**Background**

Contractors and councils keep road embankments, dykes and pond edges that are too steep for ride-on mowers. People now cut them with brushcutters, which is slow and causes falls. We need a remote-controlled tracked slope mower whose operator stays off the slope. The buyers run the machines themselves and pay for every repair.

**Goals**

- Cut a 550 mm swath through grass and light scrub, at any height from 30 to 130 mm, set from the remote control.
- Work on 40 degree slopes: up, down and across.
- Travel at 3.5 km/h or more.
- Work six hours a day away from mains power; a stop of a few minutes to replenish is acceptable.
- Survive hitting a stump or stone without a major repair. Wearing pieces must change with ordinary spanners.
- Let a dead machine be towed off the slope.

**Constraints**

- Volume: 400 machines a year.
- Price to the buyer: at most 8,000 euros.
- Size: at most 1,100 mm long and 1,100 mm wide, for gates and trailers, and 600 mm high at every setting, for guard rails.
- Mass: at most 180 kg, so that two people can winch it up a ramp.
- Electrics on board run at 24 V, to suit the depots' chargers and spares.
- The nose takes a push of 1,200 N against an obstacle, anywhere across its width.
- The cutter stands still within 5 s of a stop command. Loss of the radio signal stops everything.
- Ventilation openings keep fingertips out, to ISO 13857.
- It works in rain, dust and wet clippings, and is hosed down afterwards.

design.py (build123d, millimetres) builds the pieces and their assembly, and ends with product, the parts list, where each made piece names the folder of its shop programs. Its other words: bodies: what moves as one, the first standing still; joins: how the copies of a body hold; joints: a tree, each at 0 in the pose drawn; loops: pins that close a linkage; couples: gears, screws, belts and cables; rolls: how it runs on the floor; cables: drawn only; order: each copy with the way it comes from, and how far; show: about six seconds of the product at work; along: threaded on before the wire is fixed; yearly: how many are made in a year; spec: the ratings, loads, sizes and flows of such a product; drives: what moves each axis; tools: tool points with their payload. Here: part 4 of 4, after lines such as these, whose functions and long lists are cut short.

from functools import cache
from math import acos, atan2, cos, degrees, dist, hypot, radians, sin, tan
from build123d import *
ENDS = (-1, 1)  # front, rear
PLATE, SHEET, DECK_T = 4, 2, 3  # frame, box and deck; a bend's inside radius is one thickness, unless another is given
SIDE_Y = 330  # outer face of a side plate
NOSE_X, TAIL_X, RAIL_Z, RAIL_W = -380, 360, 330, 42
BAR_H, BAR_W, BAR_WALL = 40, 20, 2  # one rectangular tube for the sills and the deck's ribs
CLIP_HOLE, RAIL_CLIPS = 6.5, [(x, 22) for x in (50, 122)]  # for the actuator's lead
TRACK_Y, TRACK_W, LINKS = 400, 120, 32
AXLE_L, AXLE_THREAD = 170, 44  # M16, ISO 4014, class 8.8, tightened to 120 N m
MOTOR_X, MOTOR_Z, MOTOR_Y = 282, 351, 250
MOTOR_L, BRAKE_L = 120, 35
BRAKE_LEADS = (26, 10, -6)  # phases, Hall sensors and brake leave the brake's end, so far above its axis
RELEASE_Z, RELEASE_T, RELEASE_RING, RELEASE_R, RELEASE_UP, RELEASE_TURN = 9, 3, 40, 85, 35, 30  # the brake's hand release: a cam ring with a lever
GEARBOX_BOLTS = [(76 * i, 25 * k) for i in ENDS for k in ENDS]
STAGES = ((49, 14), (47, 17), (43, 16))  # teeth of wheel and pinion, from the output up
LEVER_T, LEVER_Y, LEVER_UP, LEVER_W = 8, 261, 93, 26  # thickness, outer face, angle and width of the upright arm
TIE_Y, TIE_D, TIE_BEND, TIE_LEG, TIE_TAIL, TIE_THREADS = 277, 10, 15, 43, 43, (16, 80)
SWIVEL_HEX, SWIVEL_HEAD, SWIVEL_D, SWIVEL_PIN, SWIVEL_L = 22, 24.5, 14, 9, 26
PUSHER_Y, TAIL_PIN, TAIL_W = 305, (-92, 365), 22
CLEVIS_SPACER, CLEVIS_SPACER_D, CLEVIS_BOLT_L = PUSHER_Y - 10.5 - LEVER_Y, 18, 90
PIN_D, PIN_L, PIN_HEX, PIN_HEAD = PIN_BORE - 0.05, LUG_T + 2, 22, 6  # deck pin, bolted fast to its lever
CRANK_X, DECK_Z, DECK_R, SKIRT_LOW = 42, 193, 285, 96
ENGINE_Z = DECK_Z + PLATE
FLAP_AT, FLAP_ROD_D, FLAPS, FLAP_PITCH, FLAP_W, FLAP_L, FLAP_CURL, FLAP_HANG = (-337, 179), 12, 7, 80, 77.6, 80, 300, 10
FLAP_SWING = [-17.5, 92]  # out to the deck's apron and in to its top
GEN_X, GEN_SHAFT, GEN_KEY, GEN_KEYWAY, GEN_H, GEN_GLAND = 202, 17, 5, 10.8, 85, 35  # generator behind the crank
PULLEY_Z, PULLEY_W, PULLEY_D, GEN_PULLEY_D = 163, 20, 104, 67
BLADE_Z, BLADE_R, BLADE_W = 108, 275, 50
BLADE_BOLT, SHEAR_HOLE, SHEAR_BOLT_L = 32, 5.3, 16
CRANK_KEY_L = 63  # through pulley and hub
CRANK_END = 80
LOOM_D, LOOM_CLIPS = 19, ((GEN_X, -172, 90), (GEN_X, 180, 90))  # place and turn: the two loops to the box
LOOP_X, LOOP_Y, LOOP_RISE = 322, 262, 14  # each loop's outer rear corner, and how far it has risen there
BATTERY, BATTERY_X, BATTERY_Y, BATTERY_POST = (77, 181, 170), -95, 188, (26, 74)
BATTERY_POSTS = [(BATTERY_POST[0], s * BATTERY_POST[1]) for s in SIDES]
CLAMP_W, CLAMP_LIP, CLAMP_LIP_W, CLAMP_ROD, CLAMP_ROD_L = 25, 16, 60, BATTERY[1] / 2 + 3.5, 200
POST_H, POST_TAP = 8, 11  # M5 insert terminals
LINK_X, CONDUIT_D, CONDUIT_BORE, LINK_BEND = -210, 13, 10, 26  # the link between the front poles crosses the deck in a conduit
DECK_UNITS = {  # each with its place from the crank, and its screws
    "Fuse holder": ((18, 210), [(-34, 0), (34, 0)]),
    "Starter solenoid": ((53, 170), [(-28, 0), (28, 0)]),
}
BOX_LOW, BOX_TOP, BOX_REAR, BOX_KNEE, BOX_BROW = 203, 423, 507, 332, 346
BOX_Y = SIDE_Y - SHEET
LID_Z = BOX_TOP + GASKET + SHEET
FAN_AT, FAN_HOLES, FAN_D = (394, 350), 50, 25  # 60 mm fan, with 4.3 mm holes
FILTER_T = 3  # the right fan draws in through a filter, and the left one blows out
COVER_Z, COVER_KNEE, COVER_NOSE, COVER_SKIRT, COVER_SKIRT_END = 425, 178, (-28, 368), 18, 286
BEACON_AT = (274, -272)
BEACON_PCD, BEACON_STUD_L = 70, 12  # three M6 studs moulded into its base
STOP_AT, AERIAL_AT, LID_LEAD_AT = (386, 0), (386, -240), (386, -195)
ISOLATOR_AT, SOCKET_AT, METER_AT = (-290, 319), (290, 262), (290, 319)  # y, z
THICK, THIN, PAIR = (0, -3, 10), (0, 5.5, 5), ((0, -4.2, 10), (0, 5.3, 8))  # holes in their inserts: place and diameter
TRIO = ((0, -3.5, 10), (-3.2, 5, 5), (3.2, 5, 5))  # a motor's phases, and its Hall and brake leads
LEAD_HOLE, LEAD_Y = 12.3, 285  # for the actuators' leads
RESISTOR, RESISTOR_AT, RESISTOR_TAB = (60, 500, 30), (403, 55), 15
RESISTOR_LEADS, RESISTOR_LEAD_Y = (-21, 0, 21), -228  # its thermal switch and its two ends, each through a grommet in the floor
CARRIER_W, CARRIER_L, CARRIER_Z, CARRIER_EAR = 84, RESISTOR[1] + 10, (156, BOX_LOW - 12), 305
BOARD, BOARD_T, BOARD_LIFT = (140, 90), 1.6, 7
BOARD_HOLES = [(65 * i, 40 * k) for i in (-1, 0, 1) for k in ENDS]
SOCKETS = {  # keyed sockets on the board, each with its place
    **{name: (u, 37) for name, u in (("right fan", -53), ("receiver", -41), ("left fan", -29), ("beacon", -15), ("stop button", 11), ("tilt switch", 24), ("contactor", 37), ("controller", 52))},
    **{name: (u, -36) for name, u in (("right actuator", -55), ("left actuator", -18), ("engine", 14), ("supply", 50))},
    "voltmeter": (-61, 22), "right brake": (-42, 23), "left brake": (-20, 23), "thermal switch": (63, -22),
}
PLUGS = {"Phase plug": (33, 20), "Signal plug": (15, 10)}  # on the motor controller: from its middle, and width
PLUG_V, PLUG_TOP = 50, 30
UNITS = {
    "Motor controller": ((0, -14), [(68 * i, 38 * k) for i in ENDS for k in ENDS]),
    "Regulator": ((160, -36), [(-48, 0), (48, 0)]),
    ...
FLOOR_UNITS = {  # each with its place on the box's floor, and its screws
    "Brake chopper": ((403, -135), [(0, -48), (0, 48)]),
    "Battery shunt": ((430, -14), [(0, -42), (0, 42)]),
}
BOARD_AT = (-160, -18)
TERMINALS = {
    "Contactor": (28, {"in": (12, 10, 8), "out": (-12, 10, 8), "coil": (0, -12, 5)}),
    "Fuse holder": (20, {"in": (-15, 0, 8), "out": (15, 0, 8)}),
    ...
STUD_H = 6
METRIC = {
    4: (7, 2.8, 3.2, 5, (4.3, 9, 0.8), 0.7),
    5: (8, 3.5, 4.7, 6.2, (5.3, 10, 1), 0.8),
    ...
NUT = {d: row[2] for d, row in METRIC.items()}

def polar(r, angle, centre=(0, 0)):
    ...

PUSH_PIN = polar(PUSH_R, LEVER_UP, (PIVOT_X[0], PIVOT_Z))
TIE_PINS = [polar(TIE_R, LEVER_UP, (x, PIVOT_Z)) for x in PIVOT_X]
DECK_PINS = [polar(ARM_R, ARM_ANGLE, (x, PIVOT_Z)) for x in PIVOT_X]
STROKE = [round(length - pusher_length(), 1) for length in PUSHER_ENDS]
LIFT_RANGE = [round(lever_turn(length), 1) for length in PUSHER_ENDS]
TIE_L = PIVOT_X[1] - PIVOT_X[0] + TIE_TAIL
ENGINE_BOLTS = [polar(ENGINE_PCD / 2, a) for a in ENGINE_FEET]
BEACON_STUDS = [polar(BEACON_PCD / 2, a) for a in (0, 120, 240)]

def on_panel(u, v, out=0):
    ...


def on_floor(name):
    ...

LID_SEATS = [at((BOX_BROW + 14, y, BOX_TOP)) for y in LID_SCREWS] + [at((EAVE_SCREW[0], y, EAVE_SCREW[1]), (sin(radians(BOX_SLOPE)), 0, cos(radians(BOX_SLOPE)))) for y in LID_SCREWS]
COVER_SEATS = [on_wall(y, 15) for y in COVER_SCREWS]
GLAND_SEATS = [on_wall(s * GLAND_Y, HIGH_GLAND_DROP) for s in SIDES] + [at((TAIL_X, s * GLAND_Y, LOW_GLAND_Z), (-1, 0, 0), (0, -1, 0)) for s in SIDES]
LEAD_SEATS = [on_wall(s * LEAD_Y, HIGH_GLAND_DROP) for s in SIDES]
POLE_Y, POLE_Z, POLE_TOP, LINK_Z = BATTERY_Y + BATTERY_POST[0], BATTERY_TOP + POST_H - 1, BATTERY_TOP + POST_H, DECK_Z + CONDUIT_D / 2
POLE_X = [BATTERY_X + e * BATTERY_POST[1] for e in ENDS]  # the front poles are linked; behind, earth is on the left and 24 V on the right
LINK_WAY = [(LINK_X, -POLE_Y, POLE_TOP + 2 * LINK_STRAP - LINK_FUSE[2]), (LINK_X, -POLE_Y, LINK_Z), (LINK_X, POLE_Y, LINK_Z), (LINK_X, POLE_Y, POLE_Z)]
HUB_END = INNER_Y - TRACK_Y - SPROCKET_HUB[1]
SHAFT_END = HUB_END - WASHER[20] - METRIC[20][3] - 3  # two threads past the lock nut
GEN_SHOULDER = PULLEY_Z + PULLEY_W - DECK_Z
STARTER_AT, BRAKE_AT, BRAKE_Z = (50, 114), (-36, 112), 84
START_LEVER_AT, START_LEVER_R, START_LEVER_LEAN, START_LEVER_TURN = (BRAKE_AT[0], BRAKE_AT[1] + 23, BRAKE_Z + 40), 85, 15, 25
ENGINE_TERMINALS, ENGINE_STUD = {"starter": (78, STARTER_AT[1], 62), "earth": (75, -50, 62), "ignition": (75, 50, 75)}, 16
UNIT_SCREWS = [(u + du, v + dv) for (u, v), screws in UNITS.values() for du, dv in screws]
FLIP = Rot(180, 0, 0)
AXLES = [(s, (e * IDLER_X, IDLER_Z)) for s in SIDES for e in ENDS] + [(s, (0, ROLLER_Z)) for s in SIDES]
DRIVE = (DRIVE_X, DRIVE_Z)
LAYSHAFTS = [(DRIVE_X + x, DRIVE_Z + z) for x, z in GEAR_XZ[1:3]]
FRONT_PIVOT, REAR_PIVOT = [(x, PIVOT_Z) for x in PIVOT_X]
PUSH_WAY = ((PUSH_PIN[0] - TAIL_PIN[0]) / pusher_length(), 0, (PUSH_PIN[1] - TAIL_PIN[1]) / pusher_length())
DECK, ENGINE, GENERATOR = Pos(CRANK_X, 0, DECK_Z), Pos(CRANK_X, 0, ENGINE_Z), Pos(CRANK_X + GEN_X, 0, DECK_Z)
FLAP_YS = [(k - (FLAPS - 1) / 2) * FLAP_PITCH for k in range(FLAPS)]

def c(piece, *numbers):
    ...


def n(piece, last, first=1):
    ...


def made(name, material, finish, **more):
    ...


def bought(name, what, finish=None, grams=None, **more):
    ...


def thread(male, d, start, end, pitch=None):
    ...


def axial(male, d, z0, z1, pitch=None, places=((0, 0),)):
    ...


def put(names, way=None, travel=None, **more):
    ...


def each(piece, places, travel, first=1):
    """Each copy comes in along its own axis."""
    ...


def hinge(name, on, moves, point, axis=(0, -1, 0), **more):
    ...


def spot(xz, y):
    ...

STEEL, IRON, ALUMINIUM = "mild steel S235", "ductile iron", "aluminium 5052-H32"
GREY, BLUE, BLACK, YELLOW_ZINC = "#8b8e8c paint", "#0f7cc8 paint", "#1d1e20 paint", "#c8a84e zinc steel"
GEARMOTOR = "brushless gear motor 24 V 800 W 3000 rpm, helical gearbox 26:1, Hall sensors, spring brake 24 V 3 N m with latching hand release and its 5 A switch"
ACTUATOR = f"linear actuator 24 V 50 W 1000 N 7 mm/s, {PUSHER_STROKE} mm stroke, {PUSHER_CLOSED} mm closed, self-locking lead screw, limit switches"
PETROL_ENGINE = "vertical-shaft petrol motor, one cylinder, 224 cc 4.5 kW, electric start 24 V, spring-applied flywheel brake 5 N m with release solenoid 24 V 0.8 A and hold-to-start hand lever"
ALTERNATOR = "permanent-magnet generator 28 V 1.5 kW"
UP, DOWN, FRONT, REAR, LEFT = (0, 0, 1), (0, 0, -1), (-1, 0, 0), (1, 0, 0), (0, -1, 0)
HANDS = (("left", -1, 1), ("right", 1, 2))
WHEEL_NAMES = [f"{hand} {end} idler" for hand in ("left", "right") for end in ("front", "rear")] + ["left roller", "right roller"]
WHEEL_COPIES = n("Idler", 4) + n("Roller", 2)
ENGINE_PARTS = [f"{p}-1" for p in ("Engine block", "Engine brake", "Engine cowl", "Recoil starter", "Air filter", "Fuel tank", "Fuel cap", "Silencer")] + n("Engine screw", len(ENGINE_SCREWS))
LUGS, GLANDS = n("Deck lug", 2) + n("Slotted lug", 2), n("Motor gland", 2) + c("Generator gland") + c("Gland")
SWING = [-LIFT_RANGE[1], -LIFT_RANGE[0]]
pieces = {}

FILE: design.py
for entry in (
    *[made(name, STEEL, GREY) for name in ("Side plate left", "Side plate right", "Roller beam", "Gusset", "Rear gusset", "Pivot pad", "Actuator lug", "Front member", "Rear member", "Sill", "Post", "Bumper bar",
                                           "Bumper end", "Fork cheek", "Fork plate", "Deck top", "Deck skirt", "Skid", "Deck rib", "Engine ring", "Deck lug", "Slotted lug", "Flap", "Belt guard")],
    # Aluminium keeps the overhang light and sheds the electrics' heat
    *[made(name, ALUMINIUM, GREY) for name in ("Box body", "Box front", "Box side", "Box lid")],
    *[made(name, "structural steel S355", BLUE) for name in ("Front lever", "Rear lever")],
    *[made(name, STEEL, BLUE) for name in ("Lever clevis", "Clevis spacer", "Torque tube", "Lever hub")],
    *[made(name, STEEL, "zinc steel") for name in ("Bearing spacer", "Idler spacer", "Roller spacer", "Pivot spacer", "Bumper sleeve", "Flap rod", "Axle shim")],
    *[made(name, "steel C45", YELLOW_ZINC) for name in ("Lever stud", "Pivot shaft")],
    made("Deck pin", "steel C45", YELLOW_ZINC, threads=axial(False, 10, 0, PIN_L + PIN_HEAD)),
    made("Nut bar", STEEL, "zinc steel"),
    made("Swivel", "steel C45", YELLOW_ZINC, threads=axial(True, 10, -SWIVEL_PIN - 3, -SWIVEL_L)),
    *[made(name, IRON, BLACK) for name in ("Idler", "Roller")],
    *[made(name, "steel C45", "blackened steel") for name in ("Crank pulley", "Generator pulley")],
    *[made(name, STEEL, BLACK) for name in ("Blade hub", "Hub channel")],
    made("Sprocket", IRON, BLUE),
    made("Tie rod", "alloy steel 42CrMo4", YELLOW_ZINC, threads=[thread(True, TIE_D, (0, TIE_LEG, 0), (0, TIE_LEG - TIE_THREADS[0], 0)), thread(True, TIE_D, (TIE_L, 0, 0), (TIE_L - TIE_THREADS[1], 0, 0))]),
    made("Blade", "alloy steel 42CrMo4", "blackened steel"),
    made("Motor cover", "steel DC01", BLUE),
    made("Battery clamp", "steel DC01", BLACK),
    *[made(name, ALUMINIUM, "aluminium") for name in ("Equipment panel", "Battery tray")],
    made("Resistor carrier", ALUMINIUM, "black anodised aluminium"),
    made("Control board", "FR4", "green plastic"),
    bought("Track", "rubber track 120 x 56 x 32 with steel cords and cores", "#2a2c30 rubber", 7500, material="rubber NR"),
    *[bought(f"Gearbox {hand}", GEARMOTOR, BLACK, 1900, material="aluminium A380", threads=axial(False, 8, 0, 12, places=GEARBOX_BOLTS)) for hand in ("left", "right")],
    bought("Output shaft", GEARMOTOR, "steel", 1100, threads=axial(True, 20, HUB_END + 1, SHAFT_END, 1.5)),
    bought("Gearbox bearing", GEARMOTOR, "steel", 115),
    bought("Gearbox seal", GEARMOTOR, "black rubber", 12),
    bought("Gearbox screw", GEARMOTOR, YELLOW_ZINC, 3),
    bought("Slow layshaft", GEARMOTOR, "steel", 300),
    bought("Fast layshaft", GEARMOTOR, "steel", 240),
    bought("Motor housing", GEARMOTOR, "#b4b8a2 paint", 850, material="aluminium A380"),
    bought("Motor stator", GEARMOTOR, "copper", 1500),
    bought("Motor rotor", GEARMOTOR, "steel", 1000),
    bought("Hall board", GEARMOTOR, "green plastic", 12),
    bought("Motor brake", GEARMOTOR, BLACK, 600),
    bought("Brake release", GEARMOTOR, "zinc steel", 55),
    bought("Actuator body", ACTUATOR, "#d5dce0 paint", 650, material="aluminium 6063-T6"),
    bought("Actuator tail", ACTUATOR, BLUE, 60, material="aluminium A380"),
    bought("Actuator rod", ACTUATOR, "aluminium", 130),
    bought("Engine block", PETROL_ENGINE, "aluminium", 7600, material="aluminium A380", threads=axial(False, 8, 0, 23, places=ENGINE_BOLTS)),
    bought("Crankshaft", PETROL_ENGINE, "steel", 4000, threads=axial(False, 10, -CRANK_END, 30 - CRANK_END)),
    bought("Engine brake", PETROL_ENGINE, "blackened steel", 350),
    bought("Start lever", PETROL_ENGINE, "zinc steel", 40),
    bought("Engine cowl", PETROL_ENGINE, "#35383d plastic", 550),
    bought("Recoil starter", PETROL_ENGINE, "#2b2d31 plastic", 600),
    bought("Engine screw", PETROL_ENGINE, "zinc steel", 3),
    bought("Air filter", PETROL_ENGINE, "#35383d plastic", 350),
    bought("Fuel tank", PETROL_ENGINE, "#2b2d31 plastic", 450),
    bought("Fuel cap", PETROL_ENGINE, "#e8c11c plastic", 30),
    bought("Silencer", PETROL_ENGINE, "blackened steel", 900),
    bought("Generator", ALTERNATOR, "aluminium", 2400, material="aluminium A380"),
    bought("Generator rotor", ALTERNATOR, "steel", 1200, threads=axial(False, 6, GEN_SHOULDER - PULLEY_W + 1, GEN_SHOULDER - PULLEY_W + 19)),
    bought("V-belt", "V-belt XPZ 662", "black rubber", 45, material="rubber CR"),
    bought("Battery", "sealed lead AGM battery 12 V 24 Ah, with terminal boots", "black plastic", 6300, threads=axial(False, 5, BATTERY[2] + POST_H, BATTERY[2] + POST_H - POST_TAP, places=BATTERY_POSTS)),
    bought("Link fuse", "sealed pole-mount fuse 125 A 58 V, on a sleeved strap for M5", "black plastic", 40),
    bought("Link conduit", f"corrugated nylon conduit {CONDUIT_D} x {CONDUIT_BORE}, 730 long", "black plastic", 22, material="PA6"),
    bought("Conduit saddle", f"one-hole saddle clip for {CONDUIT_D} mm conduit", "zinc steel", 6),
    bought("Battery mat", "self-adhesive rubber mat 177 x 73 x 3", "black rubber", 45, material="rubber NBR"),
    bought("Motor controller", "two-channel brushless motor controller 24 V, 2 x 40 A, 2 x 70 A peak, with 24 V enable input and two low-side brake outputs", BLACK, 550),
    bought("Phase plug", "keyed plug, 3 poles, 75 A", "#e8c11c plastic", 12),
    bought("Signal plug", "keyed plug, 8 poles, 3 A", "white plastic", 2),
    bought("Regulator", "three-phase rectifier and charge regulator 27.6 V 60 A, with 7 A charge limit by an outside 50 mV shunt", "aluminium", 400),
    bought("Battery shunt", "current shunt 200 A 50 mV, M8 studs, on an insulating base with cover", "black plastic", 130),
    bought("Brake chopper", "brake chopper for a 24 V bus, cuts in at 28.4 V, 40 A, fused", "aluminium", 180),
    bought("Brake resistor", "aluminium-clad braking resistor 0.82 ohm 800 W, 500 x 60 x 30, IP65, silicone leads, with thermal switch that opens at 150 C", "black anodised aluminium", 1750),
    bought("Tilt switch", "two-axis MEMS tilt switch 24 V for wall mounting, relay 3 A, opens at 42 degrees after 0.3 s", "black plastic", 45),
    bought("Contactor", "contactor 24 V 150 A, with auxiliary contact 3 A", "black plastic", 190),
    bought("Fuse holder", "sealed fuse holder with 100 A fuse and terminal boots", "black plastic", 60),
    bought("Fuse block", "two-way fuse block with two 15 A blade fuses", "black plastic", 25),
    bought("Starter solenoid", "sealed starter solenoid 100 A, coil 24 V 1.2 A, with terminal boots", YELLOW_ZINC, 150),
    bought("Receiver", "radio receiver 2.4 GHz, 8 channels, 5 V", "black plastic", 15),
    bought("Aerial", "folding whip aerial 2.4 GHz", "black plastic", 12, threads=axial(True, 6, 0, -11)),
    bought("Fan", "fan 60 x 25, 24 V 2 W", "black plastic", 55, material="PBT-GF30"),
    bought("Fan filter", "fan filter 60 x 3, fine mesh in a frame", "black plastic", 6, material="PA6"),
    bought("Beacon base", "LED beacon 24 V 5 W", "#2b2d31 plastic", 140, material="ABS", threads=axial(True, 6, 0, -BEACON_STUD_L, places=BEACON_STUDS)),
    bought("Beacon lamp", "LED beacon 24 V 5 W", "white plastic", 40),
    bought("Beacon lens", "LED beacon 24 V 5 W", "#ff8a0a plastic", 65, material="PC"),
    bought("Isolator", "battery isolator switch 24 V 150 A", "black plastic", 110, threads=axial(True, 22, 0, 13, 1.5)),
    bought("Stop button", "emergency stop button 22 mm, normally closed, twist to release, 24 V 5 A", "#c8231e plastic", 45, threads=axial(True, 22, 0, -16, 1.5)),
    bought("Charge socket", "charging socket 22 mm, 24 V 10 A, with cap", "black plastic", 25, threads=axial(True, 22, 0, -16, 1.5)),
    bought("Voltmeter", "panel voltmeter 22 mm, 24 V", "black plastic", 18, threads=axial(True, 22, 0, -16, 1.5)),
    bought("Panel nut", "panel nut M22 x 1.5", "black plastic", 3, threads=axial(False, 22, 0, 7, 1.5)),
    *[bought(name, f"split cable gland M25 x 1.5, insert for {leads} mm", "black plastic", 20, material="PA6", threads=axial(True, 25, 0, -10, 1.5))
      for name, leads in (("Gland", "10 and 5"), ("Generator gland", "10 and 8"), ("Motor gland", "10, 5 and 5"))],
    bought("Gland nut", "lock nut M25 x 1.5", "black plastic", 4, material="PA6", threads=axial(False, 25, 0, 6, 1.5)),
    *[bought(name, f"push-mount cable tie for a 6.5 hole, {length} long", "black plastic", 1, material="PA6") for name, length in (("Lead clip", 100), ("Loom clip", 150))],
    bought("Lead grommet", "rubber grommet 12 x 5", "black rubber", 1, material="rubber EPDM"),
    bought("Lid gasket", "self-adhesive closed-cell EPDM foam tape 3 mm", "black rubber", 15, material="foam"),
    bought("Lid spacer", "spacer ring 10 x 5.3 x 2", "zinc steel", 1),
    bought("Board spacer", "nylon spacer 6 x 3.2 x 7", "white plastic", 0.2, material="PA6"),
    *[bought(f"Bearing {ring} ring", "sealed ball bearing 6004-2RS, 20 x 42 x 12", "steel", grams, material="bearing steel 100Cr6") for ring, grams in (("outer", 48), ("inner", 21))],
    bought("Circlip", "internal circlip DIN 472 42", "blackened steel", 5, material="spring steel", flexible=True),
    bought("Pivot bush", "flanged wrapped bush ISO 3547 20 x 23 x 21.5", "bronze", 20, material="phosphor bronze"),
    bought("Pin bush", "wrapped bush ISO 3547 16 x 18 x 8", "bronze", 4, material="phosphor bronze"),
    bought("Key", "parallel key DIN 6885 B 8 x 7 x 40", "steel", 18),
    bought("Crank key", f"parallel key DIN 6885 B 8 x 7 x {CRANK_KEY_L}", "steel", 28),
    bought("Generator key", "parallel key DIN 6885 B 5 x 5 x 14", "steel", 3),
    bought("Sprocket nut", "lock nut ISO 10512 M20 x 1.5", "zinc steel", 66, threads=axial(False, 20, 0, NUT[20], 1.5)),
    bought("Flap washer", "small washer ISO 7092 M12", "zinc steel", 3),
    bought("Box washer", "large washer ISO 7093 M8", "zinc steel", 6),
    bought("Spring washer", "conical spring washer DIN 6796 M8", "blackened steel", 3),  # pressed flat
    bought("Blade washer", "conical blade washer 44 x 10.5 x 4", "blackened steel", 45),  # pressed flat
    bought("Pulley washer", "large washer ISO 7094 M6", "zinc steel", 6),
    bought("Blade bolt", f"shear bolt ISO 4018 M5 x {SHEAR_BOLT_L}, class 4.6, marked on its head", "zinc steel", 4, threads=axial(True, 5, 0, -SHEAR_BOLT_L)),
    bought("Axle bolt", f"hexagon bolt ISO 4014 M16 x {AXLE_L}", YELLOW_ZINC, 300, threads=axial(True, 16, AXLE_THREAD - AXLE_L, -AXLE_L)),
    # These two and the tie rods' bent ends are hinge pins: their lock nuts are run up only as far as leaves the eye free.
    bought("Tail bolt", "hexagon bolt ISO 4014 M8 x 45", YELLOW_ZINC, 22, threads=axial(True, 8, -23, -45)),
    bought("Clevis bolt", f"hexagon bolt DIN 931 M8 x {CLEVIS_BOLT_L}", YELLOW_ZINC, 41, threads=axial(True, 8, 22 - CLEVIS_BOLT_L, -CLEVIS_BOLT_L)),
    *[bought(f"Washer M{d}", f"ISO7089 M{d}", YELLOW_ZINC if d < 20 else None) for d in METRIC if d > 4],
    # Each bolt, screw and rod that goes into a tapped hole or a clinch nut has a locking patch to DIN 267-27, which its name leaves out
    *[bought(name, size, YELLOW_ZINC) for name, size in (
        ("Bumper bolt", "ISO4017 M8x50"), ("Box bolt", "ISO4017 M8x25"), ("Gearbox bolt", "ISO4017 M8x16"), ("Shaft bolt", "ISO4017 M12x70"), ("Pivot bolt", "ISO4017 M12x25"),
        ("Pin bolt", "ISO4017 M10x25"), ("Flap bolt", "ISO4017 M8x16"),
        ("Engine bolt", "ISO4017 M8x25"), ("Generator bolt", "ISO4017 M8x30"), ("Pulley bolt", "ISO4017 M6x16"), ("Guard bolt", "ISO4017 M6x16"), ("Foot bolt", "ISO4017 M6x16"),
        ("Carrier bolt", "ISO4017 M6x12"), ("Crank bolt", "ISO4017 M10x35"), ("Tension rod", "ROD M10x120"), ("Tension nut", "ISO4032 M10"), ("Levelling nut", "ISO4032 M10"),
        ("Lock nut M8", "ISO7040 M8"), ("Actuator nut", "ISO7040 M8"), ("Axle nut", "ISO7040 M16"), ("Tie nut", "ISO7040 M10"), ("Blade nut", "ISO7040 M5"))],
    *[bought(name, size) for name, size in (
        ("Clinch nut M5", "CLINCH M5"), ("Clinch nut M6", "CLINCH M6"), ("Lid screw", "ISO7380 M5x10"), ("Cover screw", "ISO7380 M6x10"), ("Clamp rod", f"ROD M6x{CLAMP_ROD_L}"), ("Clamp nut", "ISO7040 M6"),
        ("Beacon nut", "ISO7040 M6"), ("Panel screw", "ISO7380 M5x8"), ("Unit screw", "ISO7045 M4x8"), ("Board screw", "ISO7045 M3x14"), ("Fan screw", "ISO7045 M4x40"),
        ("Fan nut", "ISO10511 M4"), ("Aerial nut", "ISO7040 M6"), ("Through screw", "ISO7045 M4x12"), ("Through nut", "ISO10511 M4"),
        ("Pole bolt", "ISO4017 M5x10"), ("Resistor screw", "ISO7380 M5x10"))],
):
    pieces.update(entry)

bodies = {
    "frame": c("Side plate left"),
    "front levers": c("Torque tube") + n("Front lever", 2) + n("Lever clevis", 2) + n("Pivot bush", 2) + n("Clevis bolt", 2) + n("Clevis spacer", 2) + c("Actuator nut", 3, 4)
    + c("Deck pin", 1, 3) + c("Pin bolt", 1, 3) + c("Washer M10", 3, 5),
    "deck": [f"{p}-1" for p in ("Deck top", "Deck skirt", "Skid", "Engine ring", "Flap rod", "Generator", "V-belt", "Belt guard", "Link fuse", "Link conduit", *DECK_UNITS)] + ENGINE_PARTS + LUGS
    + [name for p in ("Deck rib", "Pin bush", "Flap bolt", "Nut bar", "Loom clip", "Battery tray", "Battery mat", "Battery", "Battery clamp") for name in n(p, 2)]
    + [name for p in ("Generator bolt", "Guard bolt", "Clamp rod", "Clamp nut", "Pole bolt", "Conduit saddle") for name in n(p, 4)] + n("Through screw", 8) + n("Through nut", 8) + n("Washer M5", 6, 3)
    + n("Flap washer", FLAPS + 1) + n("Engine bolt", 3) + n("Spring washer", 7) + n("Clinch nut M6", 12, 5),
    "cutter": [f"{p}-1" for p in ("Crankshaft", "Crank key", "Crank pulley", "Blade hub", "Hub channel", "Blade", "Blade washer", "Crank bolt")] + n("Blade bolt", 2) + n("Blade nut", 2) + n("Washer M5", 2),
    "start lever": c("Start lever"),
    "generator rotor": [f"{p}-1" for p in ("Generator rotor", "Generator key", "Generator pulley", "Pulley washer", "Pulley bolt")],
}
joints = [
    hinge("lift", "frame", "front levers", spot(FRONT_PIVOT, 0), range=list(LIFT_RANGE)),
    hinge("deck swing", "front levers", "deck", spot(DECK_PINS[0], 0), range=SWING),
    hinge("cutter", "deck", "cutter", (CRANK_X, 0, ENGINE_Z), DOWN),
    hinge("generator", "deck", "generator rotor", (CRANK_X + GEN_X, 0, DECK_Z), DOWN),
    hinge("start lever", "deck", "start lever", (ENGINE * Pos(*START_LEVER_AT)).position, range=[-START_LEVER_TURN, 0], holds_by="hand"),
]
loops, drives = [], [{"joint": "cutter", "by": ["Engine block-1", "Crankshaft-1"], "rated": 13, "peak": 14, "speed": 18000, "brake": True}]
couples = [{"follows": "generator", "drive": "cutter", "between": ["Generator pulley-1", "Crank pulley-1"], "belt": "V-belt-1"}]
# The frame, bumper, forks, levers, deck and hub are MIG weldments; the box is TIG-welded.
joins = [
    *[[name, "Deck top-1", "weld"] for name in LUGS + n("Deck rib", 2)],
    *[[name, "Deck rib-2", "weld"] for name in n("Slotted lug", 2) + c("Engine ring")],
    ["Skid-1", "Deck skirt-1", "weld"],
    *[[name, "Deck top-1", "press"] for name in n("Clinch nut M6", 10, 5)],
    *[[name, "Engine ring-1", "press"] for name in c("Clinch nut M6", 11, 12)],
    *[[f"Battery mat-{k}", f"Battery tray-{k}", "glue"] for k in (1, 2)],
    *[[name, "Deck top-1", "snap"] for name in n("Loom clip", 2)],
    *[[name, "Link conduit-1", "clamp"] for name in n("Conduit saddle", 4)],
    *[[f"Fork cheek-{k}", f"Fork plate-{(k + 1) // 2}", "weld"] for k in range(1, 9)],
    ["Box front-1", "Box body-1", "weld"], ["Deck skirt-1", "Deck top-1", "weld"], ["Engine ring-1", "Deck top-1", "weld"], ["Blade hub-1", "Hub channel-1", "weld"],
    *[[name, "Box front-1", "press"] for name in n("Clinch nut M5", 4)],
    *[[name, "Box body-1", "press"] for name in n("Clinch nut M5", 8, 5)],
    *[[name, "Resistor carrier-1", "press"] for name in n("Clinch nut M5", 12, 9) + n("Clinch nut M6", 18, 15)],
    *[[name, "Box body-1", "snap"] for name in n("Lead grommet", 6, 4)],
    *[[name, "Motor cover-1", "press"] for name in n("Clinch nut M6", 4)],
    *[[name, "Box front-1", "snap"] for name in c("Lead grommet", 2, 3)],
    *[[name, "Motor controller-1", "press"] for name in n("Phase plug", 2) + n("Signal plug", 3)],  # their sprung contacts hold them, and a hand pulls them out
    ["Lead grommet-1", "Box lid-1", "snap"], ["Lid gasket-1", "Box lid-1", "glue"],
]
for k, y in enumerate(FLAP_YS, 1):
    bodies[f"flap {k}"] = c("Flap", k)
    joints.append(hinge(f"flap {k}", "deck", f"flap {k}", spot(FLAP_AT, y), range=FLAP_SWING, holds_by="load"))
for k, (name, copy, (s, xz)) in enumerate(zip(WHEEL_NAMES, WHEEL_COPIES, AXLES), 1):
    hand, side = ("left", 1) if s < 0 else ("right", 2)
    bodies[name] = [copy] + c("Bearing outer ring", 2 * k - 1, 2 * k) + c("Circlip", k)
    joints.append(hinge(name, "frame", name, spot(xz, s * TRACK_Y)))
    couples.append({"follows": name, "drive": f"{hand} drive", "between": [copy, f"Sprocket-{side}"], "belt": f"Track-{side}"})
    joins += [[ring, copy, "press"] for ring in c("Bearing outer ring", 2 * k - 1, 2 * k)] + [[f"Circlip-{k}", copy, "snap"]]
for hand, s, k in HANDS:
    plate = f"Side plate {hand}-1"
    bodies.update({
        f"{hand} sprocket": [f"{p}-{k}" for p in ("Output shaft", "Sprocket", "Key", "Washer M20", "Sprocket nut")],
        f"{hand} slow layshaft": c("Slow layshaft", k), f"{hand} fast layshaft": c("Fast layshaft", k), f"{hand} rotor": c("Motor rotor", k), f"{hand} brake release": c("Brake release", k),
        f"{hand} rear lever": c("Rear lever", k) + c("Lever hub", k) + c("Pivot bush", 2 * k + 1, 2 * k + 2) + c("Deck pin", 2 * k) + c("Pin bolt", 2 * k) + c("Washer M10", 2 * k + 2),
        f"{hand} tie rod": c("Tie rod", k) + c("Swivel", k) + c("Levelling nut", 2 * k - 1, 2 * k) + c("Tie nut", k, k + 2) + c("Washer M10", k),
        f"{hand} actuator": c("Actuator body", k) + c("Actuator tail", k), f"{hand} actuator rod": c("Actuator rod", k),
    })
    joints += [
        hinge(f"{hand} drive", "frame", f"{hand} sprocket", spot(DRIVE, s * TRACK_Y)),
        *[hinge(f"{hand} {name}", "frame", f"{hand} {name}", spot(xz, s * MOTOR_Y)) for name, xz in (("slow layshaft", LAYSHAFTS[0]), ("fast layshaft", LAYSHAFTS[1]), ("rotor", (MOTOR_X, MOTOR_Z)))],
        hinge(f"{hand} brake release", "frame", f"{hand} brake release", spot((MOTOR_X, MOTOR_Z), s * (MOTOR_Y - MOTOR_L - RELEASE_Z)), range=[0, RELEASE_TURN], holds_by=[f"Brake release-{k}", f"Motor brake-{k}"]),
        hinge(f"{hand} rear lever", "frame", f"{hand} rear lever", spot(REAR_PIVOT, s * LEVER_Y), range=list(LIFT_RANGE)),
        hinge(f"{hand} tie rod", "front levers", f"{hand} tie rod", spot(TIE_PINS[0], s * LEVER_Y), range=SWING),
        hinge(f"{hand} actuator tail", "frame", f"{hand} actuator", spot(TAIL_PIN, s * PUSHER_Y), range=[-1, 2]),
        {"name": f"{hand} actuator", "type": "slide", "on": f"{hand} actuator", "moves": f"{hand} actuator rod", "at": spot(PUSH_PIN, s * PUSHER_Y), "axis": list(PUSH_WAY), "range": STROKE},
    ]
    loops += [{"between": between, "at": spot(xz, s * y), "axis": [0, 1, 0]} for between, xz, y in (
        ([f"{hand} tie rod", f"{hand} rear lever"], TIE_PINS[1], LEVER_Y), ([f"{hand} actuator rod", "front levers"], PUSH_PIN, PUSHER_Y))]
    loops.append({"between": ["deck", f"{hand} rear lever"], "at": spot(DECK_PINS[1], s * LEVER_Y), "axis": [0, 1, 0], "type": "slot", "along": list(REAR)})
    train = [(f"{hand} drive", f"Output shaft-{k}"), (f"{hand} slow layshaft", f"Slow layshaft-{k}"), (f"{hand} fast layshaft", f"Fast layshaft-{k}"), (f"{hand} rotor", f"Motor rotor-{k}")]
    couples += [{"follows": b[0], "drive": a[0], "ratio": -big / small, "between": [b[1], a[1]], "unit": True} for a, b, (big, small) in zip(train, train[1:], STAGES)]
    drives += [{"joint": f"{hand} drive", "by": [f"Motor stator-{k}", f"Motor rotor-{k}"], "rated": 60, "peak": 105, "speed": 690, "brake": True},
               {"joint": f"{hand} actuator", "by": [f"Actuator body-{k}", f"Actuator rod-{k}"], "rated": 1000, "peak": 1200, "speed": 7,
                "brake": True}]
    gussets = c("Gusset", 2 * k - 1, 2 * k) + c("Rear gusset", k)
    joins += [[name, plate, "weld"] for name in c("Roller beam", k) + gussets + c("Sill", k) + c("Post", k) + c("Pivot pad", k) + c("Actuator lug", 2 * k - 1, 2 * k) + ["Front member-1", "Rear member-1"]]
    joins += [[name, plate, "snap"] for name in c("Lead clip", 2 * k - 1, 2 * k)] + [[f"Clinch nut M6-{12 + k}", plate, "press"]]
    joins += [[name, f"Roller beam-{k}", "weld"] for name in gussets]
    joins += [[name, f"Sill-{k}", "weld"] for name in c("Post", k) + c("Rear member")]
    joins += [[f"Bumper end-{k}", "Bumper bar-1", "weld"], [f"Front lever-{k}", "Torque tube-1", "weld"], [f"Lever clevis-{k}", f"Front lever-{k}", "weld"],
              [f"Rear lever-{k}", f"Lever hub-{k}", "weld"], [f"Box side-{k}", "Box body-1", "weld"], [f"Box side-{k}", "Box front-1", "weld"],
              [f"Clevis spacer-{k}", f"Front lever-{k}", "weld"],
              [f"Pivot bush-{k}", "Torque tube-1", "press"], [f"Pin bush-{k}", f"Deck lug-{k}", "press"],
              *[[name, f"Lever hub-{k}", "press"] for name in c("Pivot bush", 2 * k + 1, 2 * k + 2)]]


def frame_steps():
    steps = [put(c("Rear member"))]
    for hand, s, k in HANDS:
        steps += [put(c(f"Side plate {hand}"), (0, s, 0), 80), put(c("Roller beam", k), (0, s, 0), 50),
                  put(c("Gusset", 2 * k - 1, 2 * k) + c("Rear gusset", k), (0, s, 0), 150), put(c("Pivot pad", k), (0, -s, 0), 50),
                  put(c("Actuator lug", 2 * k - 1, 2 * k), UP, 30), put(c("Sill", k), (0, -s, 0), 50), put(c("Post", k), (0, -s, 0), 50), put(c("Clinch nut M6", 12 + k), DOWN, 10)]
    return steps + [
        put(c("Front member"), FRONT, 60),
        {"group": "bumper", "steps": [put(c("Bumper bar")), *[put(c("Bumper end", k), (0, s, 0), 40) for _, s, k in HANDS], put(n("Bumper sleeve", 4), REAR, 35)]},
        put(["@bumper"], FRONT, 60), put(n("Washer M8", 4), FRONT, 10), put(n("Bumper bolt", 4), FRONT, 60), put(n("Lock nut M8", 4), REAR, 40),
        {"group": "box", "steps": [put(c("Box body")), put(c("Box front"), FRONT, 30), *each("Clinch nut M5", [p * FLIP for p in LID_SEATS], 10),
                                   *[put(c("Box side", k), (0, s, 0), 20) for _, s, k in HANDS]]},
        put(["@box"], REAR, 60), put(n("Washer M8", 8, 5), FRONT, 10), put(n("Box bolt", 4), FRONT, 30), put(n("Box washer", 4), REAR, 25), put(n("Lock nut M8", 8, 5), REAR, 20),
    ]


def running_gear_steps():
    steps = []
    for k, e in enumerate(ENDS * 2, 1):
        steps += [{"group": f"fork {k}", "steps": [put(c("Fork plate", k)), put(c("Fork cheek", 2 * k - 1, 2 * k), (e, 0, 0), 20)]}, put([f"@fork {k}"], DOWN, 120)]
    for k, (name, copy, (s, _)) in enumerate(zip(WHEEL_NAMES, WHEEL_COPIES, AXLES), 1):
        out, inboard = (0, s, 0), (0, -s, 0)
        spacers = c("Idler spacer", 2 * k - 1, 2 * k) if k < 5 else c("Roller spacer", 2 * k - 9, 2 * k - 8)
        bearings = [c("Bearing outer ring", i) + c("Bearing inner ring", i) for i in (2 * k - 1, 2 * k)]
        steps += [{"group": name, "steps": [put([copy]), put(bearings[0], inboard, 50), put(spacers[:1], out, 30), put(c("Bearing spacer", k), inboard, 40),
                                            put(bearings[1], inboard, 25), put(c("Circlip", k), inboard, 15), put(spacers[1:], inboard, 30)]},
                  put([f"@{name}"], DOWN, 130), put(c("Axle shim", k), DOWN, 50), put(c("Washer M16", k), out, 10), put(c("Axle bolt", k), out, 180),
                  put(c("Washer M16", k + 6), inboard, 35), put(c("Axle nut", k), inboard, 35)]
    for k, e in enumerate(ENDS * 2, 1):
        steps += [put(c("Tension nut", 4 * k - 2, 4 * k - 1), UP, 30), put(c("Tension rod", k), path=[[-e * 122, 0, 0], [0, 0, 60]]),
                  put(c("Tension nut", 4 * k - 3), (-e, 0, 0), 15), put(c("Tension nut", 4 * k), (e, 0, 0), 40)]
    for hand, s, k in HANDS:
        parts = ("Output shaft", "Gearbox seal", "Slow layshaft", "Fast layshaft", "Motor housing", "Motor stator", "Motor rotor", "Hall board", "Motor brake", "Brake release")
        steps += [put(c(f"Gearbox {hand}") + c("Gearbox bearing", 2 * k - 1, 2 * k) + n("Gearbox screw", 4 * k, 4 * k - 3) + [f"{p}-{k}" for p in parts], path=[[0, -s * 150, 0], [0, 0, 260]]),
                  put(n("Gearbox bolt", 4 * k, 4 * k - 3), (0, s, 0), 25), put(c("Key", k), (-s, 0, 0), 15), put(c("Sprocket", k), (0, s, 0), 110),
                  put(c("Washer M20", k), (0, s, 0), 35), put(c("Sprocket nut", k), (0, s, 0), 35)]
    return steps


def lift_steps():
    front, rear = [put(c("Torque tube"))], []
    for _, s, k in HANDS:
        front += [put(c("Front lever", k), (0, s, 0), 40), put(c("Clevis spacer", k), (0, s, 0), 20), put(c("Lever clevis", k), (0, s, 0), 20)]
    for hand, s, k in HANDS:
        out, inboard = (0, s, 0), (0, -s, 0)
        front += [put(c("Pivot bush", k), out, 30), put(c("Tie rod", k), out, 30), put(c("Tie nut", k), inboard, 20),
                  put(c("Levelling nut", 2 * k - 1), REAR, 70), put(c("Swivel", k), REAR, 65), put(c("Levelling nut", 2 * k), REAR, 40)]
        rear += [{"group": f"{hand} rear lever", "steps": [put(c("Lever hub", k)), put(c("Rear lever", k), inboard, 25), put(c("Pivot bush", 2 * k + 1), out, 30),
                                                           put(c("Pivot bush", 2 * k + 2), inboard, 30)]},
                 put([f"@{hand} rear lever"], inboard, 100), put(c("Lever stud", k), inboard, 100), put(c("Pivot bolt", k), out, 35),
                 put(c("Washer M10", k), inboard, 25), put(c("Tie nut", k + 2), inboard, 25), put(c("Washer M12", k), out, 10), put(c("Shaft bolt", k), out, 80)]
    return [{"group": "front levers", "steps": front + [put(c("Pivot shaft"), LEFT, 600)]}, put(["@front levers"], UP, 200), put(n("Pivot spacer", 2), DOWN, 60), *rear]


def deck_steps():
    steps = [{"group": "deck", "steps": [
        put(c("Deck top")), put(c("Deck skirt"), (0.6, 0, -0.8), 80), put(c("Skid"), DOWN, 20), put(c("Deck rib", 1), DOWN, 100), put(c("Deck rib", 2), UP, 20), put(c("Engine ring") + LUGS, UP, 45),
        put(n("Clinch nut M6", 8, 5), DOWN, 10), put(n("Clinch nut M6", 12, 9), UP, 10), put(n("Pin bush", 2), LEFT, 15), put(n("Loom clip", 2), UP, 15),
        put([f"{name}-1" for name in DECK_UNITS], UP, 20), put(n("Through screw", 4), UP, 45), put(n("Through nut", 4), DOWN, 15),
        {"group": "flaps", "steps": [put(c("Flap rod")), put(c("Flap washer"), (0, -1, 0), 10),
                                     *[put([name], (0, 1, 0), 650 - FLAP_PITCH * k) for k in range(1, FLAPS + 1) for name in c("Flap", k) + c("Flap washer", k + 1)]]},
        put(["@flaps"], path=[[15, 0, 0], [0, 0, -130]]), *[put(c("Flap bolt", k), (0, s, 0), 25) for _, s, k in HANDS],
        put(["Generator-1", "Generator rotor-1"], UP, 60), put(n("Nut bar", 2), DOWN, 20), put(n("Spring washer", 7, 4), UP, 10), put(n("Generator bolt", 4), UP, 35),
        put(ENGINE_PARTS + c("Crankshaft") + c("Start lever"), UP, 100), put(n("Spring washer", 3), DOWN, 10), put(n("Engine bolt", 3), DOWN, 35),
        put(c("Crank key") + c("Generator key"), REAR, 15), put(c("Crank pulley") + c("Generator pulley"), DOWN, 70), put(c("Pulley washer"), DOWN, 10), put(c("Pulley bolt"), DOWN, 25),
        put(c("V-belt"), in_place="wound"),  # endless: it is slipped over the pulleys with the generator slid forward
        put(c("Belt guard"), DOWN, 90), put(n("Guard bolt", 4), DOWN, 25),
        {"group": "cutter", "steps": [put(c("Hub channel")), put(c("Blade hub"), UP, 25), put(c("Blade"), DOWN, 25), put(n("Washer M5", 2), DOWN, 10),
                                      put(n("Blade bolt", 2), DOWN, 35), put(n("Blade nut", 2), UP, 25)]},
        put(["@cutter"], DOWN, 90), put(c("Blade washer"), DOWN, 10), put(c("Crank bolt"), DOWN, 70)]}, put(["@deck"], DOWN, 520)]
    for _, s, k in HANDS:
        out, inboard = (0, s, 0), (0, -s, 0)
        steps += [put(c("Deck pin", 2 * k - 1, 2 * k), inboard, 25), put(c("Washer M10", 2 * k + 1, 2 * k + 2), out, 9),
                  put(c("Pin bolt", 2 * k - 1), path=[[0, s * 28, 0], [-80, 0, 0], [0, s * 220, 0]]), put(c("Pin bolt", 2 * k), path=[[0, s * 28, 0], [0, 0, -200]]),
                  put([f"Actuator {p}-{k}" for p in ("body", "tail", "rod")], UP, 50), put(c("Tail bolt", k) + c("Clevis bolt", k), out, 100),
                  put(c("Actuator nut", k, k + 2), inboard, 20)]
    steps += [put(n(piece, count), UP, 250) for piece, count in (("Battery tray", 2), ("Battery mat", 2), ("Battery", 2), ("Clamp rod", 4), ("Battery clamp", 2), ("Clamp nut", 4))]
    return steps + [put(c("Link conduit"), path=[[-30, 0, 0], [0, 0, 300]]), put(n("Conduit saddle", 4), UP, 20), put(n("Through screw", 8, 5), UP, 20),
                    put(n("Through nut", 8, 5), path=[[0, 0, -15], [-30, 0, 0], [0, 0, -180]]), put(c("Link fuse"), UP, 60), put(n("Washer M5", 6, 3), UP, 10), put(n("Pole bolt", 4), UP, 20)]


def box_steps():
    return [
        *[put([name], path=[[round(30 * v, 2) for v in Plane(seat).z_dir], [0, 0, 160]]) for name, seat in zip(GLANDS[::-1], GLAND_SEATS[::-1])],
        *each("Gland nut", [p * FLIP for p in GLAND_SEATS], 15),
        *each("Lead grommet", LEAD_SEATS, 8, first=2), put(n("Lead clip", 4), UP, 15),
        put(c("Isolator"), path=[[-60, 0, 0], [0, 0, 160]]), put(c("Panel nut"), REAR, 40), put(["Charge socket-1", "Voltmeter-1"], REAR, 35), put(c("Panel nut", 2, 3), FRONT, 30),
        put(c("Fan filter"), path=[[20, -10, 0], [0, 0, 150]]),
        *[step for _, s, k in HANDS for step in (put(c("Fan", k), path=[[20, -s * 10, 0], [0, 0, 150]]), put(n("Fan screw", 4 * k, 4 * k - 3), (0, s, 0), 45),
                                                put(n("Fan nut", 4 * k, 4 * k - 3), path=[[0, -s * 15, 0], [15, 0, 0], [0, 0, 130]]))],
        {"group": "panel", "steps": [put(c("Equipment panel")), put([f"{name}-1" for name in UNITS] + n("Board spacer", len(BOARD_HOLES)), FRONT, 20), put(c("Control board"), FRONT, 20),
                                     put(n("Unit screw", len(UNIT_SCREWS)) + n("Board screw", len(BOARD_HOLES)), FRONT, 45)]},
        put(["@panel"], path=[[-40, 0, 0], [0, 0, 250]]), put(n("Panel screw", 4), REAR, 15), put(n("Phase plug", 2) + n("Signal plug", 3), FRONT, 20),
        put([f"{name}-1" for name in FLOOR_UNITS], UP, 250), put(n("Through screw", 12, 9), DOWN, 20), put(n("Through nut", 12, 9), UP, 15),
        {"group": "resistor", "steps": [put(c("Resistor carrier")), put(n("Clinch nut M5", 12, 9), UP, 10), put(n("Clinch nut M6", 18, 15), REAR, 10),
                                        put(c("Brake resistor"), DOWN, 40), put(n("Resistor screw", 4), DOWN, 40)]},
        put(["@resistor"], DOWN, 100), put(n("Carrier bolt", 4), FRONT, 20), put(n("Lead grommet", 6, 4), DOWN, 10),
        {"group": "cover", "steps": [put(c("Motor cover")), *each("Clinch nut M6", COVER_SEATS, 10), put(["Beacon base-1", "Beacon lamp-1", "Beacon lens-1"], UP, 20), put(n("Beacon nut", 3), DOWN, 15)]},
        put(["@cover"], path=[[-5, 0, 1], [0, 0, 150]]), *each("Cover screw", [p * FLIP for p in COVER_SEATS], 15), put(n("Washer M6", 2), UP, 10), put(n("Foot bolt", 2), UP, 20),
        {"group": "lid", "steps": [put(c("Box lid")), put(c("Lid gasket"), DOWN, 20), *each("Lid spacer", [p * FLIP for p in LID_SEATS], 10),
                                   put(["Stop button-1", "Aerial-1", "Lead grommet-1"], UP, 45), put(["Panel nut-4", "Aerial nut-1"], DOWN, 40)]},
        put(["@lid"], UP, 70), *each("Lid screw", LID_SEATS, 20),
    ]


# ---------------------------------------------------------------- harness


def lead(d, colour, *corners, body=None, first=0, r=None):
    """A cable along these corners, bent at r or at 3.2 diameters; the first few corners ride on a moving body."""
    corners, r = [Vector(*p) for p in corners], r or 3.2 * d
    ways = [(b - a).normalized() for a, b in zip(corners, corners[1:])]
    points = [(0, corners[0], ways[0])]
    for k, (before, after) in enumerate(zip(ways, ways[1:]), 1):
        half = radians(before.get_angle(after)) / 2
        if half > 0.3:
            points += [(k, corners[k] - before * r * tan(half), before), (k, corners[k] + (after - before).normalized() * r * (1 / cos(half) - 1), (before + after).normalized()),
                       (k, corners[k] + after * r * tan(half), after)]
        else:
            points.append((k, corners[k], (before + after).normalized()))
    points.append((len(ways), corners[-1], ways[-1]))
    return {"d": d, "finish": f"{colour} rubber", "through": [[body if k < first else "frame", [round(v, 1) for v in p], [round(v, 3) for v in way]] for k, p, way in points]}


def terminal(name, which):
    height, terminals = TERMINALS[name]
    place = on_panel(*UNITS[name][0]) if name in UNITS else on_floor(name) if name in FLOOR_UNITS else DECK * Pos(*DECK_UNITS[name][0])
    return tuple((place * Pos(*terminals[which][:2], height + STUD_H)).position)


def to_plug(u):
    return tuple((on_panel(*UNITS["Motor controller"][0]) * Pos(u, PLUG_V, PLUG_TOP)).position)


def on_engine(which):
    return tuple((ENGINE * Pos(*ENGINE_TERMINALS[which]) * Pos(ENGINE_STUD, 0, 0)).position)


def to_socket(name, x):
    """The last two corners of a lead: before the panel, and in its socket on the board."""
    point = (on_panel(*BOARD_AT) * Pos(*SOCKETS[name], BOARD_LIFT + BOARD_T)).position
    return (x, point.Y, point.Z), tuple(point)


def slack(name, lane, start_y):
    """Down into the open middle of the box, along it and up to the board: long enough to be plugged in with the lid laid aside."""
    end = to_socket(name, lane)
    return (lane, start_y, SLACK_Z), (lane, end[0][1], SLACK_Z), *end


def through(seat, hole, *distances):
    """Points in line with a hole of a gland, so far outside the wall."""
    return [tuple((seat * Pos(*hole[:2], z)).position) for z in distances]


def on_deck(d, colour, *corners, r=None):
    return lead(d, colour, *corners, body="deck", first=len(corners), r=r)

def from_resistor(k, z):
    """Out of the resistor's left end, and up through a grommet in the floor to this height."""
    x, low = RESISTOR_AT[0] + RESISTOR_LEADS[k], CARRIER_Z[1] - SHEET - RESISTOR[2] / 2
    return (x, RESISTOR_AT[1] - RESISTOR[1] / 2 + RESISTOR_TAB, low), (x, RESISTOR_LEAD_Y, low), (x, RESISTOR_LEAD_Y, z)


def down_to(name, which, z):
    """The last two corners of a lead that comes down on a terminal of a unit on the floor."""
    point = terminal(name, which)
    return (*point[:2], z), point


LOW_LEFT, LOW_RIGHT = GLAND_SEATS[2:]
CLIP_X, LOOP_R = CRANK_X + GEN_X, 32  # the thinner lead of a loop follows the thicker one's bends
LOOM_Z, RAIL_LEAD_Y, RAIL_LEAD_Z = DECK_Z + 2 + LOOM_D / 2, SIDE_Y - RAIL_CLIPS[0][1], RAIL_Z + 4.5
OVER_RIB, SLACK_Z = DECK_Z + BAR_H + 12, 262


def loop(s, hole):
    """Outward through the deck's clip, round a U and back to the gland: 390 long, of which the lowest cut needs 330."""
    y, z, gland_seat = LOOM_CLIPS[s > 0][1], LOOM_Z + hole[1], GLAND_SEATS[2 + (s > 0)]
    return (CLIP_X, y - s * 8, z), (CLIP_X, y + s * 8, z), (CLIP_X, s * LOOP_Y, z + LOOP_RISE / 2), (LOOP_X, s * LOOP_Y, z + LOOP_RISE), *through(gland_seat, hole, 58, 0)


FRONT_POLE, REAR_POLE = [x + 7 * e for x, e in zip(POLE_X, ENDS)]
PLUS, MINUS = terminal("Motor controller", "plus"), terminal("Motor controller", "earth")
LIVE, SWITCHED = terminal("Contactor", "in"), terminal("Contactor", "out")
UNFUSED, FUSED = terminal("Fuse holder", "in"), terminal("Fuse holder", "out")
CRANK_IN, CRANK_OUT, CRANK_COIL = [terminal("Starter solenoid", which) for which in ("in", "out", "coil")]
CONTROL, CHARGE_IN, CHARGE_OUT = [terminal("Fuse block", which) for which in ("control out", "charge in", "charge out")]
ISOLATOR_IN, ISOLATOR_OUT = [(BOX_REAR - SHEET - 37, ISOLATOR_AT[0], ISOLATOR_AT[1] + k * 11) for k in ENDS]
SHUNT_LOAD, ENGINE_BRAKE = terminal("Battery shunt", "load"), (CRANK_X + BRAKE_AT[0], BRAKE_AT[1], ENGINE_Z + BRAKE_Z)

# Rails
#   24 V, 140 A peak: two 12 V 24 Ah batteries on the deck, with a 100 A fuse beside them and a 125 A fuse on the pole where their link starts; isolator in the box; 16 mm2, double-sheathed in the loop.
#     The regulator (10 mm2) and the charging socket (15 A fuse, 2.5 mm2) join ahead of the isolator, which so cuts every load and stops the engine.
#     Generator and regulator give the rail up to 54 A at 27.6 V. The batteries' earth passes a 200 A shunt, which the regulator reads by a sense pair to hold their charge to 7 A.
#   24 V drives: that rail behind the contactor, to the motor controller (2 x 40 A, 2 x 70 A peak); 16 mm2. The brake chopper (6 mm2) is on this side, so it works with the contactor open.
#     From 28.4 V it leads up to 35 A into the 800 W brake resistor (4 mm2); at full speed down 40 degrees the tracks leave it 750 W.
#   24 V control, 8.1 A: behind the isolator, through a 15 A fuse (1.25 mm2) and the board's 10 A fuse; all but lift and starter also pass its 5 A fuse.
#   24 V safe, 2.3 A: the control rail behind the stop button and both hand releases' switches, in series. It feeds the lift's relays, the contactor's coil and two branches:
#     through the contactor's auxiliary contact, both track brakes and the motor controller's enable input;
#     through the tilt switch, the engine's brake solenoid and the run and start relays.
#   24 V starter, 45 A while starting: from the 100 A fuse through the solenoid; 10 mm2.     5 V, 0.3 A: the board's converter.
# Loads
#   Track motors, 800 W each: motor controller, 3 x 6 mm2. Their Hall sensors: motor controller, 5 x 0.34 mm2.
#   Track brakes, 0.6 A each, and their release switches: board, 4 x 0.5 mm2. Each coil returns through the motor controller's brake output, which also closes it at rest and on a fault.
#   Lift actuators, 2.1 A each, with their own limit switches: board relays K1 and K2 with four clamp diodes, 2 x 0.75 mm2. The board measures each one's current, and stops both when either stalls or stops.
#   Engine cable, 5 x 0.5 mm2: starter solenoid, 1.2 A, by relay K3; brake solenoid, 0.8 A, by relay K4, which earths the ignition through the start lever's contact when it drops.
#     If that cable breaks or comes off, the brake closes, and its own switch earths the ignition.
#   Contactor: board driver, 4 x 0.34 mm2 with its auxiliary contact. Fans, beacon and voltmeter: control rail.
#   Receiver (its hand-held transmitter is bought with it): 5 V and pulse train to the board, which sends two throttle pulses to the motor controller; 6 x 0.25 mm2 with enable and brake returns.
#   The resistor's thermal switch: board input, 2 x 0.5 mm2. While it is open, travel is held to 1 km/h; after five minutes the contactor is dropped.
# Stops
#   Stop button or a hand release: the wiring alone cuts brake coils, enable, contactor, lift and starter; the tracks' brakes close within 0.1 s, and the blade is braked within 3 s.
#   Radio stop or loss of signal: the board drops contactor and relays, to the same end.
#   A tilt of 42 degrees (it rears from 44, and leans 48 on its box): the blade is braked; the tracks halt, and then answer at 1 km/h, so that it can be driven back down.
cables = [
    on_deck(8, "black", *LINK_WAY, (FRONT_POLE, POLE_Y, POLE_Z), r=LINK_BEND),
    on_deck(8, "red", (REAR_POLE, POLE_Y, POLE_Z), (*UNFUSED[:2], POLE_Z), UNFUSED),
    on_deck(7, "red", FUSED, (90, 194, 238), CRANK_IN),
    on_deck(7, "red", CRANK_OUT, (110, 182, ENGINE_Z + 70), (165, 165, ENGINE_Z + 70), (165, STARTER_AT[1], ENGINE_Z + 62), on_engine("starter")),
    on_deck(7, "black", on_engine("earth"), (160, -50, ENGINE_Z + 62), (160, -140, ENGINE_Z + 75), (40, -POLE_Y + 8, POLE_Z), (REAR_POLE, -POLE_Y, POLE_Z)),
    on_deck(4, "blue", CRANK_COIL, (80, 152, 234), (30, 134, 240), (*ENGINE_BRAKE[:2], 255), ENGINE_BRAKE),
    on_deck(3, "blue", ENGINE_BRAKE, (20, 106, 262), (50, 106, 232), (140, 96, 232), (152, 80, 250), (152, 50, ENGINE_Z + 75), on_engine("ignition")),
    lead(10, "red", FUSED, (118, 204, 238), (198, 98, OVER_RIB), (CLIP_X, 134, LOOM_Z + 4), *loop(1, THICK), *through(LOW_RIGHT, THICK, -45), (418, -60, 288), (430, -250, 296), ISOLATOR_IN, body="deck", first=7),
    lead(5, "blue", CRANK_COIL, (135, 170, 252), (198, 98, OVER_RIB + 9), (CLIP_X, 134, LOOM_Z + 13), *loop(1, THIN), *through(LOW_RIGHT, THIN, -40), (430, 100, 260), *to_socket("engine", 453), body="deck", first=7, r=LOOP_R),
    lead(8, "black", (REAR_POLE, -POLE_Y, POLE_Z), (30, -POLE_Y, POLE_Z), (130, -170, OVER_RIB + 10), (200, -100, OVER_RIB), (CLIP_X, -126, LOOM_Z + 18), *loop(-1, PAIR[1]), *through(LOW_LEFT, PAIR[1], -70),
         terminal("Battery shunt", "battery"), body="deck", first=8, r=LOOP_R),
    lead(10, "black", (CLIP_X, -64, DECK_Z + GEN_GLAND), (CLIP_X, -80, DECK_Z + GEN_GLAND - 2), *loop(-1, PAIR[0]), *through(LOW_LEFT, PAIR[0], -36), (420, -110, 268),
         terminal("Regulator", "in"), body="deck", first=5),
    lead(8, "red", ISOLATOR_OUT, (438, -240, 331), (438, -170, 326), LIVE),
    lead(8, "red", SWITCHED, (465, -82, 320), PLUS),
    lead(7, "red", terminal("Regulator", "plus"), (470, -215, 284), (464, -260, 297), ISOLATOR_IN),
    lead(8, "black", SHUNT_LOAD, (432, MINUS[1], 262), (436, *MINUS[1:]), MINUS),
    lead(7, "black", terminal("Regulator", "earth"), (452, -158, 262), (450, -100, 252), (448, -10, 252), SHUNT_LOAD),
    lead(3, "grey", terminal("Regulator", "sense"), (460, -145, 272), (458, -120, 240), (456, -30, 238), terminal("Battery shunt", "sense")),
    lead(6, "red", PLUS, (440, -56, 312), (434, -68, 266), (402, -80, 254), terminal("Brake chopper", "plus")),
    lead(6, "black", SHUNT_LOAD, (412, -10, 246), (414, -88, 246), terminal("Brake chopper", "earth")),
    *[lead(5, "black", *from_resistor(k, 256), *down_to("Brake chopper", which, 256)) for k, which in ((1, "out"), (2, "back"))],
    lead(5, "grey", *from_resistor(0, 228), (372, -190, 224), (371, -160, 221), (370, 50, 212), *to_socket("thermal switch", 430)),
    lead(3, "red", LIVE, (460, -160, 336), terminal("Fuse block", "control in")),
    lead(3, "red", CONTROL, (449, *CONTROL[1:]), (462, CONTROL[1], 240), *to_socket("supply", 462)),
    lead(4, "red", ISOLATOR_IN, (455, -262, 312), (459, *CHARGE_IN[1:]), CHARGE_IN),
    lead(3, "black", MINUS, (456, *MINUS[1:]), (456, MINUS[1], 234), *to_socket("supply", 456)),
    lead(4, "black", terminal("Contactor", "coil"), (449, -120, 299), (449, -60, 284), (449, 60, 284), *to_socket("contactor", 449)),
    lead(4, "grey", terminal("Tilt switch", "lead"), (452, *terminal("Tilt switch", "lead")[1:]), *to_socket("tilt switch", 452)),
    lead(4, "grey", to_plug(0), (443, 0, 317), (443, 0, 290), *to_socket("controller", 443)),
    *[lead(1.5, colour, terminal("Receiver", core), (x, *terminal("Receiver", core)[1:]), *to_socket("receiver", x)) for core, colour, x in (("plus", "red", 474), ("earth", "black", 472), ("pulses", "white", 470))],
    lead(2, "black", (*AERIAL_AT, LID_Z - 11), (*AERIAL_AT, 300), (386, 195, 290), (440, 195, 336), terminal("Receiver", "aerial")),
    lead(4, "grey", (*STOP_AT, LID_Z - 36), (*STOP_AT, 370), (408, 6, 345), *slack("stop button", 422, 10)),
    lead(5, "grey", (*polar(50, 50, BEACON_AT), COVER_Z + 15), (335, -205, 462), (*LID_LEAD_AT, 458), (*LID_LEAD_AT, LID_Z), (*LID_LEAD_AT, 380), *slack("beacon", 392, LID_LEAD_AT[1])),
    lead(2.5, "black", (FAN_AT[0] + 16, FAN_D - BOX_Y, FAN_AT[1] + 27), (FAN_AT[0] + 16, -280, FAN_AT[1] + 27), (440, -262, 372), (440, 150, 372), *to_socket("left fan", 456)),
    lead(2.5, "black", (FAN_AT[0] + 16, BOX_Y - FILTER_T - FAN_D, FAN_AT[1] + 27), (FAN_AT[0] + 16, 278, FAN_AT[1] + 27), (452, 262, 350), *to_socket("right fan", 452)),
    lead(3, "grey", (BOX_REAR - 26, *METER_AT), (464, *METER_AT), *to_socket("voltmeter", 464)),
    lead(4, "red", (BOX_REAR - 26, SOCKET_AT[0] - 4, SOCKET_AT[1]), (462, SOCKET_AT[0] - 4, SOCKET_AT[1]), (462, 250, 212), (462, CHARGE_OUT[1], 212), (459, *CHARGE_OUT[1:]), CHARGE_OUT),
    lead(4, "black", (BOX_REAR - 26, SOCKET_AT[0] + 4, SOCKET_AT[1]), (424, SOCKET_AT[0] + 4, SOCKET_AT[1]), (424, 240, 330), (424, 100, 330), MINUS),
]
for hand, s, k in HANDS:
    gland_y, loop_y = s * (MOTOR_Y - MOTOR_L - BRAKE_L), s * PUSHER_Y
    inside = ((432, -255, 366), (432, 145, 366), *to_socket("left actuator", 445)) if s < 0 else ((458, 258, 370), (458, 250, 270), *to_socket("right actuator", 458))
    phases, halls, brake = [(MOTOR_X, gland_y, MOTOR_Z + z) for z in BRAKE_LEADS]
    cables += [
        lead(10, "orange", phases, *through(GLAND_SEATS[k - 1], TRIO[0], 72, 0, -34), (435, s * PLUGS["Phase plug"][0], 317), to_plug(-s * PLUGS["Phase plug"][0])),
        lead(5, "grey", halls, *through(GLAND_SEATS[k - 1], TRIO[3 - k], 72, 0, -22), (432, s * PLUGS["Signal plug"][0], 317), to_plug(-s * PLUGS["Signal plug"][0])),
        lead(5, "grey", brake, (MOTOR_X, s * 72, brake[2]), *through(GLAND_SEATS[k - 1], TRIO[k], 44, 0, -28), (382, 10 + 50 * s, 350 + 14 * s), (390, 150, 330 + 4 * s), *to_socket(f"{hand} brake", 440)),
        lead(5, "black", (TAIL_PIN[0] + 16, loop_y, 371), (-58, loop_y, 394), (-38, loop_y, 420), (-12, s * 312, 398), (-42, s * 324, 372), (-66, s * 326, 338), (-20, s * 326, 333),
             *[(x, s * RAIL_LEAD_Y, RAIL_LEAD_Z) for x in (20, 40, 130, 145)], *[(x, s * 316, 333) for x in (190, 205, 290, 306)], (340, s * 315, 358), (335, s * LEAD_Y, 372.5), *through(LEAD_SEATS[k - 1], (0, 0), 0), (404, s * LEAD_Y, 384), *inside, body=f"{hand} actuator", first=2),
    ]

product = {
    "name": "Remote-controlled tracked slope mower",
    "yearly": 400,
    "pieces": pieces,
    "bodies": bodies,
    "joins": joins,
    "joints": joints,
    "loops": loops,
    "couples": couples,
    "drives": drives,
    "cables": cables,
    "rolls": {"along": list(FRONT), "wheels": [["left drive", "Sprocket-1"], ["right drive", "Sprocket-2"]], "driven_by": "left drive"},
    "tools": [{"on": "Blade-1", "at": [CRANK_X, 0, BLADE_Z], "payload_kg": 0}],
    # The tracks are endless: each is worked over its wheels with the idlers slid in
    "order": frame_steps() + running_gear_steps() + lift_steps() + deck_steps() + box_steps() + [put(n("Track", 2), in_place="wound")],
    "show": [
        {"move": {"left actuator": 17}, "seconds": 1},
        {"move": {"left actuator": -40, "cutter": 720}, "seconds": 1.5},
        {"move": {"left drive": 300, "cutter": 3600}, "seconds": 2.5, "steady": True},
        {"move": {"left drive": 0, "cutter": 5040, "left actuator": 0}, "seconds": 1.5},
    ],
    "spec": {"grams": 140000, "size": [940, 950, 520], "volts": 24,
             "loads": [{"on": "Bumper bar-1", "newtons": 1200, "way": list(REAR)}, *[{"joint": f"{hand} drive", "newton_metres": 105} for hand, _, _ in HANDS],
                       *[{"joint": f"{hand} actuator", "newtons": 1000} for hand, _, _ in HANDS]]},
}
